**Kick-off: bench hat stretcher**

Hat shops and repairers keep asking us for a way to ease hats that have shrunk or were sold a size too small. We will make a bench hat stretcher: a head form that the steamed hat is pulled over, and that the hatter then widens by hand until the band is tight. The hat cools on it and comes off larger.

**What it must do**
- Take felt and straw hats of sizes 53 to 61 (band girth 530 to 610 mm). It must enter a hat that has shrunk one size below that range and stretch one size above it.
- The band lies about 130 mm below the top of the open crown. There it squeezes the form with up to 500 N.
- At that load the hatter's hands should need no more than 40 N each.
- Go from smallest to largest in a dozen turns or strokes at most.
- Hold its setting for an hour with nobody touching it.
- Leave no ridge or stain in the felt. Hats arrive wet and steaming.
- Survive a strong user who puts about 10 N m into the control against a hat that won't give.

**Where it lives**
- Loose on a workbench, and on a shelf between jobs: at most 350 x 180 mm on plan and 370 mm high.
- Light enough to lift down with a hat on it: 6.5 kg at most.

**Making and selling**
- 300 a year.
- A mid-priced professional tool. It should look at home in a hatter's shop and be repairable there.
- The maker is a hat-block workshop: woodturners with a small metal shop. Its planks are no wider than 200 mm, volumes won't pay for dies or moulds, and one person assembles each tool with hand tools.

## Design

## What the hat asks for

The form must enter a 520 mm band and reach 620 mm. If a round form splits into two halves, the girth grows by twice the gap, so those 100 mm need 50 mm of travel.

The 500 N acts 130 mm below the crown's top. Whatever spreads the halves must pass below the hat, so the load has a lever and tries to tip the halves together. That tipping is the main problem.

## How to widen a head

| Option | At the brief's limits | Verdict |
|---|---|---|
| A solid block for each size | Nine blocks, and no way to tighten one in the hat | Out |
| Split block, half-turn cam | 500 N x 50 mm / π = 8 N m, or 66 N a hand on a 120 mm grip; needs a catch | Out |
| Split block, both halves moving | Two slides and two opposed threads for the same girth | Out |
| Split block, one half fixed, one driven by a screw | One slide, one thread, no catch | Chosen |

A screw at band height would remove the tipping, but its shaft would come out through the hat. I put it 122 mm above the board, under the crown's rim at 145 mm. The crown's top is at 310 mm, so the band bears about 60 mm above the screw: 30 N m at 500 N.

The crown has a 79 mm radius at the rim and tapers 3 degrees, which gives 485 mm of girth at the band plus twice the gap. With the gap running from 1 to 76 mm, the girth runs from 487 to 637 mm.

## A thread that is quick and still holds

A 4 mm pitch would need 19 turns for this stroke. I choose a square thread of 7.5 mm pitch, 24 mm over the crests and 20 mm at the root: ten turns.

The load tries to unwind the screw with a lever of 7.5 / 2π = 1.19 mm. Friction resists at the thread (11 mm mean radius) and at the thrust shoulder (8.75 mm). The setting holds if friction exceeds 1.19 / 19.75 = 0.06; I expect 0.10 when greased. A 10 mm pitch would raise that threshold to 0.08.

Winding against 500 N takes 500 x (11 x tan 11.9° + 0.10 x 8.75) = 1.6 N m, or about 1.7 N m with the slide's friction. On a 120 mm grip that is 14 N a hand. If friction doubles, it is about 25 N.

The screw stays in place lengthwise. Its shoulder pushes through a bronze washer on a flanged iron bush in the fixed half. The nut has the same flange in the sliding half, so the thrust goes into wood and not into small screws.

## Keeping the sliding half upright

The sliding half straddles an iron rail. If only its foot guided it, the contacts would be 82 mm apart, 122 and 98 mm below the screw. Such a slide jams at a friction of 82 / (122 + 98) = 0.37, which dry surfaces can reach.

So a steel dowel reaches forward from the sliding half into a pocket in the fixed one. An acetal pad under it rides on the rail 56 mm ahead of the split face. A wood screw from below crosses the dowel like a pin, so end grain will do, and lets it out for repair. Behind the foot, a strap passes through a slot in the rail's web and holds the heel down. The contacts are now 138 mm apart, and the jamming friction is 138 / (83 + 98) = 0.76. Each carries 30 N m / 138 mm = 217 N.

The fixed half takes the same moment on two M8 bolts 56 mm from its split face: 268 N each. The grain stands upright, so threads from below would sit in end grain. The bolts pull on steel cross dowels instead.

## Ends of travel and room for hands

Closing ends when the nut meets the thrust washer, with the wooden faces 1 mm apart. Opening ends when a pin in the screw's groove comes round against a lug on the nut. That stop takes torque and no thrust, so it doesn't jam. It leaves about 83 mm for fingers and brim between handle and crown. Above the rail, the handle's tips would pass within 7 mm of it and could trap a finger, so the handle turns 25 mm past the rail's end.

The necks are 104 mm across. On the fixed side the screw's tail ends 65 mm from the split face, under the 79 mm crown, where it can't catch the hat.

## Pieces for a woodturner's shop

| Piece | Material | Process, and what it asks |
|---|---|---|
| Two half blocks | Cherry, varnished | Two staves glued with paper between, turned as one, parted, then milled: one profile for both, and milled cuts reached from the split face or below |
| Baseboard | Cherry, varnished | Routed from a planed plank: 162 mm wide, under the 200 mm limit |
| Rail | Ductile iron, blackened | Sand cast, skimmed, slotted: root fillets, play round cast faces. From solid bar, three quarters would be cut away |
| Nut, bush | Cast iron, blackened | Sand cast, turned and bored: mortises 1 mm larger all round |
| Lead screw, handle, collar | Free-cutting steel, blackened | Turned from bar: tail centre for support, shallow tapers |
| Guide dowel | Free-cutting steel, blackened | Sawn bright bar, one flat-bottomed hole and one countersunk |
| Guide pad | Acetal | Turned from rod |
| Keeper strap | S355 steel, zinc plated | Laser cut, rolled to one radius |

Bought: the 14 x 30 x 3 bronze washer, three grooved pins, two bolts with cross dowels, and nineteen wood screws.

## Putting it together by hand

1. Screw the rail to the board.
2. Slip washer, bush and collar on to the screw; drive the tail pin.
3. Press the pad into the dowel. Screw the nut into the sliding half.
4. Put the cross dowels into the fixed half, pass the screw's tail through and screw the bush down.
5. Start the nut on the thread, push in the guide dowel, screw it from below and wind the block shut.
6. Drive the stop pin; fit and pin the handle.
7. Lower the block over the rail. Bolt and screw the fixed half from below.
8. Pass the strap through the greased slot and screw it to the foot.

## Check against the brief

| Target | Result | Verdict |
|---|---|---|
| Enter 520 mm, reach 620 mm | 487 to 637 mm at the band | Met |
| At most 40 N a hand at 500 N | 14 N greased, about 25 N at doubled friction | Met by calculation |
| A dozen turns | Ten | Met |
| Hold for an hour | Holds above 0.06 friction | To be tested |
| No ridge or stain | Halves turned as one, varnished wood at the hat; the slide has 0.5 mm of play each side | To be tested with wet, steaming hats, which varnish and blackening must stand too |
| Survive 10 N m | See below | Not met |
| 350 x 180 x 370 mm | 345 x 162 x 330 mm | Met |
| 6.5 kg | 5.7 kg | Met |
| Repairable in a hatter's shop | Handle and tail pins punch out, and so does the stop pin, through a hole behind it; nut, bush, strap and guide dowel are held by wood screws | Met |
| Looks at home there | Turned, varnished wood and blackened iron | To be tested with hatters |
| Mid-priced, 300 a year | | Not costed: parts and labour at that volume must be priced before release |

10 N m makes about 500 N x 10 / 1.7 = 2.9 kN, and so 2.9 x 60 / 138 = 1.26 kN on strap and pad. The bar over the rail's slot is 15 x 5 mm and 114 mm long. Held at both ends, it sees 0.148 x 1260 x 114 / 187.5 = 113 MPa, against a yield of about 320 MPa; a 9 mm bar would see 315 MPa. The guide dowel sees 1260 x 56 / 402 = 176 MPa, against about 400 MPa.

But thrust is greatest at 0.06 friction, the least that holds: 10 / (11 x tan 9.6° + 0.06 x 8.75) = 4.2 kN. A shallow hat that bears 90 mm above the screw then puts 4.2 x 90 / 138 = 2.7 kN on strap and pad. The bar sees 243 MPa and the dowel 376 MPa, which is no margin. The handle must slip on the screw somewhere between 3 N m, which doubled friction needs, and the 4.4 N m that tips the board. At 4.4 N m the same hat puts 107 MPa on the bar and 165 MPa on the dowel. It also puts 0.3 kN on each of the strap's four screws and up to about 0.6 kN on each of the nearest two rail screws. I must work out their hold in cherry before release, and fit larger screws if it falls short.

Other trade-offs, all still open:
- The board stands loose. Its weight resists about 56 N x 79 mm = 4.4 N m; beyond that the other hand must steady it. A slipping handle would cure this.
- At size 62, the largest it must reach, a brim wider than about 94 mm comes within the handle's reach. I must ask the buyer how wide a brim has to fit: only 5 mm of the allowed length is left for moving the handle further.
- The opened form is a long oval, about 212 x 154 mm at size 60, so the hat has to settle back to the head. Whether that will do is a question for the buyer.

The model that follows doesn't have the slipping handle. I still have to work out its friction faces, its spring and how it is set, and to try whether it stays between 3 and 4.4 N m. It must be in before I release the tool.

design.py (build123d, millimetres) builds the pieces and their assembly, and ends with product, the parts list, where each made piece names the folder of its shop programs. Its other words: bodies: what moves as one, the first standing still; joins: how the copies of a body hold; joints: a tree, each at 0 in the pose drawn; stops: copies that meet at the end of a range; couples: gears, screws, belts and cables; order: each copy with the way it comes from, and how far; show: about six seconds of the product at work; yearly: how many are made in a year; spec: the ratings, loads, sizes and flows of such a product; turn: leaves its place by turning; lead: screwed in along its way; aside: pushed off its place meanwhile.

FILE: design.py
"""Bench hat stretcher: a split hardwood block on a board, spread by a square-thread screw with a T-handle."""
from math import ceil

from build123d import *


# Wood screws: diameter, length
RAIL_SCREW = (4, 20)
BLOCK_SCREW = (5, 60)
STRAP_SCREW = (3.5, 20)
FLANGE_SCREW = (4, 25)
GUIDE_SCREW = (4, 40)
PILOT, PILOT_EXTRA = 0.7, 1  # pilot holes: share of the diameter, depth past the tip
SCREW_PLAY = 0.5
SEAT_PLAY = 0.2  # metal let into wood

# Baseboard
BOARD_L, BOARD_T = 310, 20
BOARD_CORNER, BOARD_EDGE = 10, 2

# Block: radii, and heights above the board
BLOCK_H = 310
FOOT_R, FOOT_H = 81, 44
PLINTH_R, BAND_H = 78, 4.5
BELL_LOW, BELL_HIGH, BELL_H = (71, 66), (69.5, 88), 100
BAND_R = 61
NECK_R, NECK_H, NECK_COVE = 52, 121, 15
RIM_R, RIM_H, RIM_EDGE = 79, 145, 1.5
CROWN_TAPER, SHOULDER_R, DOME_R = 3, 50, 90  # the taper in degrees
AXIS_H = 122
FOOT_PLAY = 0.5  # the sliding half rides on the rail, clear of the board

# Two screws locate the fixed half; two ISO 10642 bolts in cross dowels take the hat's moment
BLOCK_SCREW_X, BLOCK_SCREW_Y = 20, 55
BOLT_D, BOLT_L, BOLT_HEAD, BOLT_HOLE, BOLT_X, BOLT_Y = 8, 50, 17.9, 9, 56, 28
CROSS_D, CROSS_L, CROSS_H = 12, 20, 22

RAIL_START, RAIL_END = -213, 83
RAIL_W, RAIL_H, RAIL_T, RAIL_ROOT = 32, 39, 5, 4
RAIL_NOSE, RAIL_CORNER, RAIL_EDGE = 12, 8, 2
SLOT_START, SLOT_FLOOR, SLOT_W, SLOT_CORNER = -190, 12.5, 11.5, 4.5
SLOT_END = -76
RAIL_HOLE_X, RAIL_HOLE_Y = (-200, -90, -65, 60), 10.5
RAIL_PLAY, REBATE_PLAY, GROOVE_H = 0.5, 1, 42

# Keeper strap: runs in the rail's greased slot and holds the sliding foot down
STRAP_W, STRAP_T, STRAP_ANGLE = 11, 2.5, 56
STRAP_SCREW_ANGLES = (-24, -12, 12, 24)

# Guide dowel: reaches from the sliding half into the fixed one, where its pad rides on the rail, so that the slide cannot cock
GUIDE_D, GUIDE_H, GUIDE_SEAT, GUIDE_REACH, GUIDE_PLAY = 16, 54, 60, 65, 0.1
GUIDE_SCREW_X, GUIDE_SCREW_H, GUIDE_ACCESS_D = 45, 45.8, 10  # from the split face; its head above the board; the driver's way in from below
PAD_D, PAD_X, PAD_GRIP = 10, 56, 0.1
POCKET_W, POCKET_L, POCKET_H = 20, 30, 49  # their room in the fixed half

# Lead screw, measured from its thrust shoulder
THREAD_D, ROOT_D, PITCH, THREAD_L = 24, 20, 7.5, 143  # square, right-hand, greased
FLANK_PLAY, CREST_PLAY = 0.25, 1
SHANK_D = 17
JOURNAL_D, JOURNAL_L = 14, 46  # greased
TAIL_D, TAIL_L = 12, 65
SPIGOT_D, SPIGOT_L = 12, 14
JOURNAL_PLAY, SPIGOT_PLAY, END_PLAY = 0.08, 0.04, 0.4
CHAMFER, CENTRE_D = 0.5, 4
CENTRE_PILOT_D, CENTRE_PILOT_L = 2, 5  # the tail has a 60 degree centre, DIN 332 A

# ISO 8740 grooved pins, driven through the tail and the handle's boss; the second lies flush
PIN_D, PIN_L, PIN_GRIP = 4, 22, 0.04

# Open stop: a pin in the thread's groove comes round against a lug on the nut, while fingers still pass between handle and block
STOP_PIN_D, STOP_PIN_L, STOP_PIN_R, LUG_H, STOP_TURNS = 5, 16, 14, 5, 7.5  # opens to a size 63 hat
PUNCH_D = 2.5  # the hole behind the stop pin, for driving it out

# T-handle
HANDLE_X, HANDLE_L = -250, 152  # turns clear past the rail's end
BOSS_D, BOSS_L = 23, 36
ARM_ROOT_D, ARM_END_D, ARM_EDGE = 19, 23, 4
SHANK_SEAT, SPOT_FACE_D = 7.5, 17.5  # the flat that the shank bears on, from the handle's axis

# Nut, bush, washer and collar
BUSH_D, NUT_D = 25, 30  # the bores through the necks
NUT_L, NUT_MOUTH = 5 * PITCH, 26
NUT_PROUD = 1  # of the split face, so that closing ends on the washer and not on the wood
FLANGE_L, FLANGE_W, FLANGE_T, FLANGE_HOLE_R = 70, 34, 5, 28  # of nut and bush
MORTISE_PLAY = 1  # round the flanges' cast rims
WASHER_D, WASHER_T, WASHER_PLAY = 30, 3, 0.2  # oiled bronze, centred on the journal
COLLAR_X, COLLAR_D, COLLAR_T, COLLAR_EDGE = 47, 24, 6, 4
COLLAR_BORE = 12.2

GAP = 20
NUT_X = NUT_PROUD - GAP
THREAD_START = (NUT_X + PITCH / 2) % PITCH  # where the screw's groove meets the nut's ridge
AXIS_Z = BOARD_T + AXIS_H
BUSH_L = COLLAR_X - WASHER_T
SHANK_END = HANDLE_X + SHANK_SEAT
SOCKET_FLOOR = SHANK_SEAT - SPIGOT_L - 1
TAIL_PIN_X = COLLAR_X + COLLAR_T + END_PLAY + PIN_D / 2
SHUT, OPEN = NUT_X, STOP_TURNS * PITCH  # travel to the stops, which both lie on the screw's axis
STOP_PIN_X = NUT_X - OPEN - NUT_L + PITCH / 4
SLOT_H, STRAP_H = SLOT_FLOOR + SLOT_W / 2, SLOT_FLOOR + STRAP_W / 2
PAD_L = GUIDE_H - RAIL_H

RAIL_HOLES = [Pos(x, side * RAIL_HOLE_Y) for x in RAIL_HOLE_X for side in (-1, 1)]
BLOCK_HOLES = [Pos(BLOCK_SCREW_X, side * BLOCK_SCREW_Y) * Rot(X=180) for side in (-1, 1)]
BOLT_HOLES = [Pos(BOLT_X, side * BOLT_Y) * Rot(X=180) for side in (-1, 1)]
CROSS_HOLES = [Pos(0, side * BOLT_Y, CROSS_H) * Rot(Y=-90) for side in (-1, 1)]
STOP_HOLE = Pos(0, THREAD_D / 2, STOP_PIN_X) * Rot(X=-90)
STRAP_HOLES = [Rot(Z=a) * Pos(FOOT_R + STRAP_T, 0) * Rot(Y=90) for a in STRAP_SCREW_ANGLES]
FLANGE_HOLES = PolarLocations(FLANGE_HOLE_R, 2).locations
SPLIT_FACE = Pos(0, 0, AXIS_H) * Rot(Y=-90)  # on the screw's axis, looking out of the wood
LOW = (Align.CENTER, Align.MIN)


def thread_groove(inner_d, outer_d, width, start):
    """One right-hand turn of a square groove about Z, which begins at that height."""
    with BuildPart(mode=Mode.PRIVATE) as turn:
        with BuildLine():
            Helix(PITCH, PITCH, inner_d / 2, center=(0, 0, start))
        with BuildSketch(Plane.XZ):
            with Locations((inner_d / 2, start)):
                Rectangle((outer_d - inner_d) / 2, width, align=(Align.MIN, Align.CENTER))
        sweep(is_frenet=True)
    return turn.part


def make_baseboard():
    with BuildPart() as board:
        with BuildSketch() as plan:
            Circle(FOOT_R)
            Rectangle(BOARD_L - FOOT_R, 2 * FOOT_R, align=(Align.MAX, Align.CENTER))
            fillet(plan.vertices().group_by(Axis.X)[0], BOARD_CORNER)
        extrude(amount=BOARD_T)
        fillet(board.edges().filter_by(Plane.XY), BOARD_EDGE)
        with Locations(*BLOCK_HOLES):
            CounterSinkHole((BLOCK_SCREW[0] + SCREW_PLAY) / 2, BLOCK_SCREW[0], counter_sink_angle=90)
        with Locations(*BOLT_HOLES):
            CounterSinkHole(BOLT_HOLE / 2, BOLT_HEAD / 2, counter_sink_angle=90)
        with Locations(*[Pos(Z=BOARD_T) * at for at in RAIL_HOLES]):
            Hole(PILOT * RAIL_SCREW[0] / 2, RAIL_SCREW[1] - RAIL_T + PILOT_EXTRA)
    return board.part


def block_outline():
    """Radius against height: foot, plinth, bell, band, neck and crown."""
    with BuildSketch(mode=Mode.PRIVATE) as outline:
        with BuildLine():
            Polyline((0, BLOCK_H), (0, 0), (FOOT_R, 0), (FOOT_R, FOOT_H), (PLINTH_R, FOOT_H), (PLINTH_R, FOOT_H + BAND_H))
            bell = Line(BELL_LOW, BELL_HIGH)
            TangentArc(BELL_LOW, (PLINTH_R, FOOT_H + BAND_H), tangent=-(bell % 0))
            TangentArc(BELL_HIGH, (BAND_R, BELL_H), tangent=bell % 1)
            band = Line((BAND_R, BELL_H), (BAND_R, BELL_H + BAND_H))
            TangentArc((NECK_R, NECK_H), band @ 1, tangent=(0, -1))
            FilletPolyline((NECK_R, NECK_H), (NECK_R, RIM_H), (RIM_R, RIM_H), radius=NECK_COVE)
            dome = CenterArc((0, BLOCK_H - DOME_R), DOME_R, 90, -80, mode=Mode.PRIVATE)
            side = IntersectingLine((RIM_R, RIM_H), Vector(0, 1).rotate(Axis.Z, CROWN_TAPER), dome)
            TangentArc((0, BLOCK_H), side @ 1, tangent=(1, 0))
        make_face()
        fillet(outline.vertices().sort_by_distance(side @ 1)[0], SHOULDER_R)
        fillet(outline.vertices().sort_by_distance(side @ 0)[0], RIM_EDGE)
    return outline.sketch


def tee(width, height, web, flange, root):
    """An inverted T with root fillets."""
    with BuildSketch(mode=Mode.PRIVATE) as section:
        Rectangle(width, flange, align=LOW)
        Rectangle(web, height, align=LOW)
        fillet(section.vertices().group_by(Axis.Y)[1].sort_by(Axis.X)[1:3], root)
    return section.sketch


def half_block(bore, flange_sunk):
    """What both halves share: the turned outline, the groove for the rail, the bore, and a mortise for a flange."""
    with BuildPart(mode=Mode.PRIVATE) as half:
        with BuildSketch(Plane.XZ):
            add(block_outline())
        revolve(axis=Axis.Z)
        split(bisect_by=Plane.YZ)
        with BuildSketch(Plane.YZ):
            add(tee(RAIL_W + 2 * REBATE_PLAY, GROOVE_H, RAIL_T + 2 * RAIL_PLAY, RAIL_T + REBATE_PLAY, RAIL_ROOT))
        extrude(amount=FOOT_R, mode=Mode.SUBTRACT)
        with Locations(SPLIT_FACE):
            Hole(bore / 2)
        with BuildSketch(SPLIT_FACE):
            SlotOverall(FLANGE_L + 2 * MORTISE_PLAY, FLANGE_W + 2 * MORTISE_PLAY)
        extrude(amount=-flange_sunk - FLANGE_T, mode=Mode.SUBTRACT)
        with Locations(*[SPLIT_FACE * at for at in FLANGE_HOLES]):
            Hole(PILOT * FLANGE_SCREW[0] / 2, flange_sunk + FLANGE_SCREW[1] + PILOT_EXTRA)
    return half.part


def make_fixed_half():
    with BuildPart() as half:
        add(half_block(BUSH_D, WASHER_T))
        with BuildSketch(Plane.YZ):
            with Locations((0, POCKET_H)):
                SlotOverall(POCKET_L, POCKET_W, rotation=90)
        extrude(amount=GUIDE_REACH + NUT_PROUD, mode=Mode.SUBTRACT)
        with Locations(*CROSS_HOLES):
            Hole(CROSS_D / 2, BOLT_X + CROSS_L / 2)
        with Locations(*BOLT_HOLES):
            Hole(BOLT_HOLE / 2, CROSS_H + CROSS_D)
        with Locations(*BLOCK_HOLES):
            Hole(PILOT * BLOCK_SCREW[0] / 2, BLOCK_SCREW[1] - BOARD_T + PILOT_EXTRA)
    return half.part


def make_sliding_half():
    with BuildPart() as half:
        add(half_block(NUT_D, -NUT_PROUD))
        split(bisect_by=Plane.XY.offset(FOOT_PLAY))
        with Locations(Pos(Z=GUIDE_H) * Rot(Y=-90)):
            Hole((GUIDE_D + GUIDE_PLAY) / 2, GUIDE_SEAT)
        with Locations(Pos(X=GUIDE_SCREW_X) * Rot(X=180)):  # for the guide dowel's screw and its driver
            CounterBoreHole(PILOT * GUIDE_SCREW[0] / 2, GUIDE_ACCESS_D / 2, GUIDE_H, GUIDE_SCREW_H + GUIDE_SCREW[1] + PILOT_EXTRA)
        with Locations(*[Pos(Z=STRAP_H) * at for at in STRAP_HOLES]):
            Hole(PILOT * STRAP_SCREW[0] / 2, STRAP_SCREW[1] + PILOT_EXTRA)
    return half.part


def make_guide_dowel():
    with BuildPart() as dowel:
        with BuildSketch(Plane.YZ.offset(-GUIDE_SEAT)):
            Circle(GUIDE_D / 2)
        extrude(amount=GUIDE_SEAT + GUIDE_REACH)
        with Locations(Pos(PAD_X, 0, -GUIDE_D / 2) * Rot(X=180)):
            Hole(PAD_D / 2, GUIDE_D / 2)
        with Locations(Pos(-GUIDE_SCREW_X, 0, GUIDE_SCREW_H - GUIDE_H) * Rot(X=180)):
            CounterSinkHole((GUIDE_SCREW[0] + SCREW_PLAY) / 2, GUIDE_SCREW[0], counter_sink_angle=90)
    return dowel.part


def make_guide_pad():
    with BuildPart() as pad:
        with BuildSketch():
            Circle((PAD_D + PAD_GRIP) / 2)
        extrude(amount=PAD_L)
        chamfer(pad.edges().sort_by(Axis.Z)[-1], CHAMFER)
    return pad.part


def make_rail():
    length = RAIL_END - RAIL_START
    with BuildPart() as rail:
        with BuildSketch(Plane.YZ.offset(RAIL_START)) as section:
            add(tee(RAIL_W, RAIL_H, RAIL_T, RAIL_T, RAIL_ROOT))
            fillet(section.vertices().group_by(Axis.Y)[1].sort_by(Axis.X)[::3], RAIL_EDGE)
        extrude(amount=length)
        fillet(rail.faces().sort_by(Axis.X)[0].edges().sort_by(Axis.Z)[-1], RAIL_NOSE)
        with BuildSketch() as plan:
            with Locations((RAIL_START + length / 2, 0)):
                Rectangle(length, RAIL_W)
            fillet(plan.vertices().group_by(Axis.X)[0], RAIL_CORNER)
        extrude(amount=RAIL_H, mode=Mode.INTERSECT)
        with BuildSketch(Plane.XZ):
            with Locations(((SLOT_START + SLOT_END) / 2, SLOT_H)):
                RectangleRounded(SLOT_END - SLOT_START, SLOT_W, SLOT_CORNER)
        extrude(amount=RAIL_T, both=True, mode=Mode.SUBTRACT)
        with Locations(*[Pos(Z=RAIL_T) * at for at in RAIL_HOLES]):
            CounterSinkHole((RAIL_SCREW[0] + SCREW_PLAY) / 2, RAIL_SCREW[0], counter_sink_angle=90)
    return rail.part


def make_strap():
    with BuildPart() as strap:
        with BuildSketch(Plane.XZ.rotated((0, 0, -STRAP_ANGLE / 2))):
            with Locations((FOOT_R + STRAP_T / 2, 0)):
                Rectangle(STRAP_T, STRAP_W)
        revolve(axis=Axis.Z, revolution_arc=STRAP_ANGLE)
        with Locations(*STRAP_HOLES):
            CounterSinkHole((STRAP_SCREW[0] + SCREW_PLAY) / 2, STRAP_SCREW[0], 2 * STRAP_T, 90)
    return strap.part


def screw_outline():
    """Radius and place along the screw, from the tail's end to the spigot's, before and after the thread."""
    tail, crest, root, shank = TAIL_D / 2, THREAD_D / 2, ROOT_D / 2, SHANK_D / 2
    journal, spigot, end = (JOURNAL_D - JOURNAL_PLAY) / 2, (SPIGOT_D - SPIGOT_PLAY) / 2, SHANK_END - SPIGOT_L
    tail_end = [(tail - CHAMFER, TAIL_L), (tail, TAIL_L - CHAMFER), (tail, JOURNAL_L), (journal - CHAMFER, JOURNAL_L),
                (journal, JOURNAL_L - CHAMFER), (journal, 0), (root, 0), (crest, root - crest)]
    handle_end = [(crest, crest - shank - THREAD_L), (shank, -THREAD_L), (shank, SHANK_END), (spigot, SHANK_END),
                  (spigot, end + CHAMFER), (spigot - CHAMFER, end)]
    return tail_end, handle_end


def make_lead_screw():
    tail_end, handle_end = screw_outline()
    with BuildPart() as screw:
        with BuildSketch(Plane.XZ):
            Polygon((0, TAIL_L), *tail_end, *handle_end, (0, SHANK_END - SPIGOT_L), align=None)
        revolve(axis=Axis.Z)
        groove = thread_groove(ROOT_D, THREAD_D + 2, PITCH / 2 + FLANK_PLAY, THREAD_START)
        for turn in range(ceil(THREAD_L / PITCH) + 1):
            add(Pos(Z=-turn * PITCH) * groove, mode=Mode.SUBTRACT)
        with Locations(Pos(Z=TAIL_L)):
            CounterSinkHole(CENTRE_PILOT_D / 2, CENTRE_D / 2, CENTRE_PILOT_L, 60)
        with Locations(*[Pos(Z=z) * Rot(Y=90) for z in (TAIL_PIN_X, HANDLE_X)]):
            Hole(PIN_D / 2)
        with Locations(STOP_HOLE):
            Hole(STOP_PIN_D / 2, STOP_PIN_L - STOP_PIN_R + THREAD_D / 2)
            Hole(PUNCH_D / 2)
    return screw.part


def handle_outline():
    """Radius against length for one arm and half the boss."""
    with BuildSketch(mode=Mode.PRIVATE) as outline:
        end = HANDLE_L / 2
        Polygon((0, 0), (BOSS_D / 2, 0), (BOSS_D / 2, BOSS_L / 2 - CHAMFER), (BOSS_D / 2 - CHAMFER, BOSS_L / 2), (ARM_ROOT_D / 2, BOSS_L / 2),
                (ARM_END_D / 2, end), (CENTRE_D / 2, end), (0, end - CENTRE_D / 2), align=None)
        fillet(outline.vertices().sort_by_distance((ARM_END_D / 2, end))[0], ARM_EDGE)
    return outline.sketch


def make_handle():
    with BuildPart() as handle:
        with BuildSketch(Plane.XZ):
            add(handle_outline())
            mirror(about=Plane.XZ)
        revolve(axis=Axis.Z)
        with Locations(Pos(X=BOSS_D / 2) * Rot(Y=90)):  # blind seat of the spigot
            CounterBoreHole(SPIGOT_D / 2, SPOT_FACE_D / 2, BOSS_D / 2 - SHANK_SEAT, BOSS_D / 2 - SOCKET_FLOOR)
        with Locations(Rot(X=90)):  # for the pin
            Hole(PIN_D / 2)
    return handle.part


def flanged_sleeve(barrel_d, length, bore):
    """A barrel under an oblong flange whose face is at z = 0."""
    with BuildPart(mode=Mode.PRIVATE) as sleeve:
        with BuildSketch():
            SlotOverall(FLANGE_L, FLANGE_W)
        extrude(amount=-FLANGE_T)
        with BuildSketch():
            Circle((barrel_d - SEAT_PLAY) / 2)
        extrude(amount=-length)
        chamfer(sleeve.edges().sort_by(Axis.Z)[0], CHAMFER)
        Hole(bore / 2)
        with Locations(*FLANGE_HOLES):
            CounterSinkHole((FLANGE_SCREW[0] + SCREW_PLAY) / 2, FLANGE_SCREW[0], counter_sink_angle=90)
    return sleeve.part


def make_nut():
    with BuildPart() as nut:
        add(flanged_sleeve(NUT_D, NUT_L, ROOT_D + CREST_PLAY))
        CounterSinkHole(ROOT_D / 2, NUT_MOUTH / 2, counter_sink_angle=90)  # trims the thread's thin end
        groove = thread_groove(ROOT_D - 2, THREAD_D + CREST_PLAY, PITCH / 2, 0)
        for turn in range(ceil(NUT_L / PITCH) + 2):
            add(Pos(Z=-turn * PITCH) * groove, mode=Mode.SUBTRACT)
        with BuildSketch(Plane.XY.offset(-NUT_L)):  # a quarter of the far end stays as the lug
            Circle(NUT_D)
            with Locations((STOP_PIN_D / 2, STOP_PIN_D / 2)):
                Rectangle(NUT_D, NUT_D, align=(Align.MIN, Align.MAX), mode=Mode.SUBTRACT)
        extrude(amount=LUG_H, mode=Mode.SUBTRACT)
    return nut.part


def make_bush():
    return flanged_sleeve(BUSH_D, BUSH_L, JOURNAL_D)


def make_collar():
    with BuildPart() as collar:
        with BuildSketch():
            Circle(COLLAR_D / 2)
        extrude(amount=COLLAR_T)
        fillet(collar.edges().sort_by(Axis.Z)[-1], COLLAR_EDGE)
        Hole(COLLAR_BORE / 2)
    return collar.part


def make_washer():
    with BuildPart() as washer:
        with BuildSketch():
            Circle(WASHER_D / 2)
            Circle((JOURNAL_D + WASHER_PLAY) / 2, mode=Mode.SUBTRACT)
        extrude(amount=WASHER_T)
        chamfer(washer.edges().filter_by(GeomType.CIRCLE), WASHER_T / 10)
    return washer.part


def make_pin(d, length):
    with BuildPart() as pin:
        Cylinder((d + PIN_GRIP) / 2, length)
        chamfer(pin.edges().filter_by(GeomType.CIRCLE), d / 10)
    return pin.part


def make_cross_dowel():
    with BuildPart() as dowel:
        Cylinder((CROSS_D - SEAT_PLAY) / 2, CROSS_L, rotation=(0, 90, 0))
        Hole(BOLT_D / 2)
        with Locations(Pos(X=-CROSS_L / 2)):
            Box(CROSS_D / 3, CROSS_D / 8, CROSS_D, mode=Mode.SUBTRACT)
    return dowel.part


def make_bolt():
    with BuildPart() as bolt:
        with BuildSketch(Plane.XZ):
            Polygon((0, 0), (0, -BOLT_L), (BOLT_D / 2, -BOLT_L), (BOLT_D / 2, (BOLT_D - BOLT_HEAD) / 2), (BOLT_HEAD / 2, 0), align=None)
        revolve(axis=Axis.Z)
        with BuildSketch():
            RegularPolygon(BOLT_D * 5 / 16, 6, major_radius=False)
        extrude(amount=-0.44 * BOLT_D, mode=Mode.SUBTRACT)
    return bolt.part


def make_wood_screw(d, length):
    with BuildPart() as screw:
        with BuildSketch(Plane.XZ):
            Polygon((0, 0), (0, -length), (d / 25, -length), (d / 2, 1.2 * d - length), (d / 2, -d / 2), (d, 0), align=None)
        revolve(axis=Axis.Z)
        Box(2 * d, d / 4, d / 2, mode=Mode.SUBTRACT)
    return screw.part


def copies(name, count):
    return [f"{name}-{i + 1}" for i in range(count)]


def wood_screw(size):
    return {"bought": "WOOD {}x{}".format(*size)}


def grooved_pin(d, length):
    return {"bought": f"grooved pin ISO 8740 {d} x {length}", "material": "free-cutting steel 11SMnPb30", "finish": "blackened steel"}


SPREAD_FORCE, HAT_BAND_Z = 500, AXIS_Z + 60  # newtons, and the height at which the hat bears
HAND_TORQUE = 10  # newton metres, a hand's full force
PER_MM = 360 / PITCH
WOOD = {"material": "cherry", "finish": "cherry"}
product = {
    "name": "Hat stretcher",
    "yearly": 300,

    "pieces": {
        "Baseboard": {"folder": "baseboard", **WOOD},
        "Fixed half": {"folder": "fixed_half", **WOOD},
        "Sliding half": {"folder": "sliding_half", **WOOD},
        "Rail": {"folder": "rail", "material": "ductile iron", "finish": "blackened steel"},
        "Keeper strap": {"folder": "strap", "material": "structural steel S355", "finish": "zinc steel"},
        "Lead screw": {"folder": "lead_screw", "material": "free-cutting steel 11SMnPb30", "finish": "blackened steel"},
        "Handle": {"folder": "handle", "material": "free-cutting steel 11SMnPb30", "finish": "blackened steel"},
        "Collar": {"folder": "collar", "material": "free-cutting steel 11SMnPb30", "finish": "blackened steel"},
        "Guide dowel": {"folder": "guide_dowel", "material": "free-cutting steel 11SMnPb30", "finish": "blackened steel"},
        "Guide pad": {"folder": "guide_pad", "material": "acetal (POM)", "finish": "black plastic"},
        "Nut": {"folder": "nut", "material": "cast iron", "finish": "blackened steel"},
        "Bush": {"folder": "bush", "material": "cast iron", "finish": "blackened steel"},
        "Thrust washer": {"bought": f"oil-impregnated bronze thrust washer {JOURNAL_D} x {WASHER_D} x {WASHER_T}", "material": "sintered bronze", "finish": "bronze"},
        "Tail pin": grooved_pin(PIN_D, PIN_L),
        "Handle pin": grooved_pin(PIN_D, PIN_L),
        "Stop pin": grooved_pin(STOP_PIN_D, STOP_PIN_L),
        "Cross dowel": {"bought": f"cross dowel M{BOLT_D}, {CROSS_D} x {CROSS_L}", "material": "mild steel S235", "finish": "zinc steel",
                        "threads": [{"male": False, "d": BOLT_D, "pitch": 1.25, "from": [0, 0, -CROSS_D / 2], "to": [0, 0, CROSS_D / 2]}]},
        "Block bolt": {"bought": f"ISO10642 M{BOLT_D}x{BOLT_L}", "finish": "zinc steel"},
        "Rail screw": {**wood_screw(RAIL_SCREW), "finish": "blackened steel"},
        "Block screw": wood_screw(BLOCK_SCREW),
        "Strap screw": wood_screw(STRAP_SCREW),
        "Nut screw": wood_screw(FLANGE_SCREW),
        "Bush screw": wood_screw(FLANGE_SCREW),
        "Guide screw": wood_screw(GUIDE_SCREW),
    },

    "bodies": {  # washer and collar are captive but free to turn; each stands with its neighbour
        "frame": ["Baseboard-1", "Rail-1", "Fixed half-1", "Bush-1", "Thrust washer-1"],
        "spindle": ["Lead screw-1", "Handle-1", "Handle pin-1", "Collar-1", "Tail pin-1", "Stop pin-1"],
        "slider": ["Sliding half-1", "Nut-1", "Keeper strap-1", "Guide dowel-1", "Guide pad-1", "Guide screw-1", *copies("Nut screw", 2), *copies("Strap screw", 4)],
    },
    "joins": [["Handle pin-1", "Handle-1", "press"], ["Handle pin-1", "Lead screw-1", "press"], ["Tail pin-1", "Lead screw-1", "press"],
              ["Stop pin-1", "Lead screw-1", "press"], ["Guide pad-1", "Guide dowel-1", "press"]],
    "joints": [
        {"name": "turn", "type": "hinge", "on": "frame", "moves": "spindle", "at": [COLLAR_X / 2, 0, AXIS_Z], "axis": [1, 0, 0], "range": [SHUT * PER_MM, OPEN * PER_MM]},
        {"name": "spread", "type": "slide", "on": "frame", "moves": "slider", "at": [(PAD_X - FOOT_R) / 2 - GAP, 0, BOARD_T + STRAP_H], "axis": [-1, 0, 0], "range": [SHUT, OPEN]},
    ],
    "couples": [{"follows": "spread", "drive": "turn", "ratio": 1 / PER_MM, "between": ["Nut-1", "Lead screw-1"]}],
    "stops": [
        {"joint": "spread", "at": SHUT, "between": ["Nut-1", "Thrust washer-1"]},
        {"joint": "spread", "at": OPEN, "between": ["Nut-1", "Stop pin-1"]},
    ],
    "order": [
        {"put": ["Baseboard-1"]},
        {"put": ["Rail-1"], "from": [0, 0, 1], "travel": 20},
        {"put": copies("Rail screw", len(RAIL_HOLES)), "from": [0, 0, 1], "travel": 60},
        {"group": "spindle", "steps": [
            {"put": ["Lead screw-1"]},
            {"put": ["Thrust washer-1"], "from": [1, 0, 0], "travel": 70},
            {"put": ["Bush-1"], "from": [1, 0, 0], "travel": 70},
            {"put": ["Collar-1"], "from": [1, 0, 0], "travel": 25},
            {"put": ["Tail pin-1"], "from": [0, 0, 1], "travel": 30}]},
        {"group": "guide", "steps": [{"put": ["Guide dowel-1"]}, {"put": ["Guide pad-1"], "from": [0, 0, -1], "travel": 15}]},
        {"group": "slider", "steps": [
            {"put": ["Sliding half-1"]},
            {"put": ["Nut-1"], "from": [1, 0, 0], "travel": 45},
            {"put": copies("Nut screw", 2), "from": [1, 0, 0], "travel": 30}]},
        {"group": "block", "steps": [
            {"put": ["Fixed half-1"]},
            {"put": copies("Cross dowel", 2), "from": [-1, 0, 0], "travel": 70},
            {"put": ["@spindle"], "from": [-1, 0, 0], "travel": 70},
            {"put": copies("Bush screw", 2), "from": [-1, 0, 0], "travel": 30},
            {"put": ["@slider"], "from": [-1, 0, 0], "travel": 255, "lead": PITCH, "at": [0, 0, AXIS_Z]},
            {"put": ["@guide"], "path": [[GUIDE_SEAT + 2, 0, 0], [0, -100, 0]],  # with the nut just started
             "aside": {name: [15 * PITCH, 0, 0] for name in ("Fixed half-1", "Bush-1", "Lead screw-1", "Thrust washer-1", "Collar-1", "Tail pin-1",
                                                             *copies("Bush screw", 2), *copies("Cross dowel", 2))}},
            {"put": ["Guide screw-1"], "from": [0, 0, -1], "travel": 90},
            {"put": ["Stop pin-1"], "from": [0, 1, 0], "travel": 20},
            {"put": ["Handle-1"], "from": [-1, 0, 0], "travel": 30},
            {"put": ["Handle pin-1"], "from": [0, 0, -1], "travel": 30}]},
        {"put": ["@block"], "from": [0, 0, 1], "travel": 50},
        {"put": copies("Block bolt", 2), "from": [0, 0, -1], "travel": 55},
        {"put": copies("Block screw", 2), "from": [0, 0, -1], "travel": 65},
        {"put": ["Keeper strap-1"], "path": [[-20, 0, 0], [0, -120, 0]]},
        *[{"put": [name], "from": list(Vector(-1, 0).rotate(Axis.Z, a)), "travel": 25} for name, a in zip(copies("Strap screw", 4), STRAP_SCREW_ANGLES)],
    ],
    "show": [{"move": {"turn": SHUT * PER_MM}, "seconds": 1.2}, {"move": {"turn": 5 * 360}, "seconds": 3.2}, {"move": {"turn": 0}, "seconds": 2}],
    "spec": {
        "size": [RAIL_END - HANDLE_X + ARM_END_D / 2, 2 * FOOT_R, BOARD_T + BLOCK_H], "grams": 5700,
        "work": [{"drive": "turn", "by": "hand", "out": "spread", "travel": OPEN - SHUT, "newtons": SPREAD_FORCE}],
        "loads": [{"on": "Sliding half-1", "newtons": SPREAD_FORCE, "way": [1, 0, 0], "at": [-GAP - RIM_R, 0, HAT_BAND_Z]},
                  {"on": "Fixed half-1", "newtons": SPREAD_FORCE, "way": [-1, 0, 0], "at": [RIM_R, 0, HAT_BAND_Z]},
                  {"joint": "turn", "newton_metres": HAND_TORQUE}],
    },
}

if __name__ == "__main__":
    on_board = Pos(Z=BOARD_T)
    sliding = Pos(X=-GAP) * on_board * Rot(Z=180)
    on_axis = Pos(Z=AXIS_Z) * Rot(Y=90)
    strap_place = sliding * Pos(Z=STRAP_H)
    nut_place = Pos(X=NUT_X) * on_axis
    bush_place = Pos(X=WASHER_T) * on_board * SPLIT_FACE
    rail_screw, block_screw, strap_screw, flange_screw = (make_wood_screw(*size) for size in (RAIL_SCREW, BLOCK_SCREW, STRAP_SCREW, FLANGE_SCREW))
    assembly = Compound(children=[
        Location() * make_baseboard(),  # Baseboard-1
        on_board * make_rail(),  # Rail-1
        on_board * make_fixed_half(),  # Fixed half-1
        sliding * make_sliding_half(),  # Sliding half-1
        strap_place * make_strap(),  # Keeper strap-1
        Pos(-GAP, 0, GUIDE_H) * on_board * make_guide_dowel(),  # Guide dowel-1
        Pos(PAD_X - GAP, 0, RAIL_H) * on_board * make_guide_pad(),  # Guide pad-1
        sliding * Pos(GUIDE_SCREW_X, 0, GUIDE_SCREW_H) * Rot(X=180) * make_wood_screw(*GUIDE_SCREW),  # Guide screw-1
        nut_place * make_nut(),  # Nut-1
        bush_place * make_bush(),  # Bush-1
        on_axis * make_lead_screw(),  # Lead screw-1
        on_axis * make_washer(),  # Thrust washer-1
        Pos(X=COLLAR_X + END_PLAY) * on_axis * make_collar(),  # Collar-1
        Pos(TAIL_PIN_X, 0, AXIS_Z) * make_pin(PIN_D, PIN_L),  # Tail pin-1
        Pos(STOP_PIN_X, STOP_PIN_R - STOP_PIN_L / 2, AXIS_Z) * Rot(X=90) * make_pin(STOP_PIN_D, STOP_PIN_L),  # Stop pin-1
        Pos(HANDLE_X, 0, AXIS_Z) * Rot(X=90) * make_handle(),  # Handle-1
        Pos(HANDLE_X, 0, AXIS_Z) * make_pin(PIN_D, PIN_L),  # Handle pin-1
        *[Pos(Z=BOARD_T + RAIL_T) * at * rail_screw for at in RAIL_HOLES],  # Rail screw
        *[at * block_screw for at in BLOCK_HOLES],  # Block screw
        *[at * make_bolt() for at in BOLT_HOLES],  # Block bolt
        *[Pos(Z=BOARD_T + CROSS_H) * at * make_cross_dowel() for at in BOLT_HOLES],  # Cross dowel
        *[strap_place * at * strap_screw for at in STRAP_HOLES],  # Strap screw
        *[nut_place * at * flange_screw for at in FLANGE_HOLES],  # Nut screw
        *[bush_place * at * flange_screw for at in FLANGE_HOLES],  # Bush screw
    ])
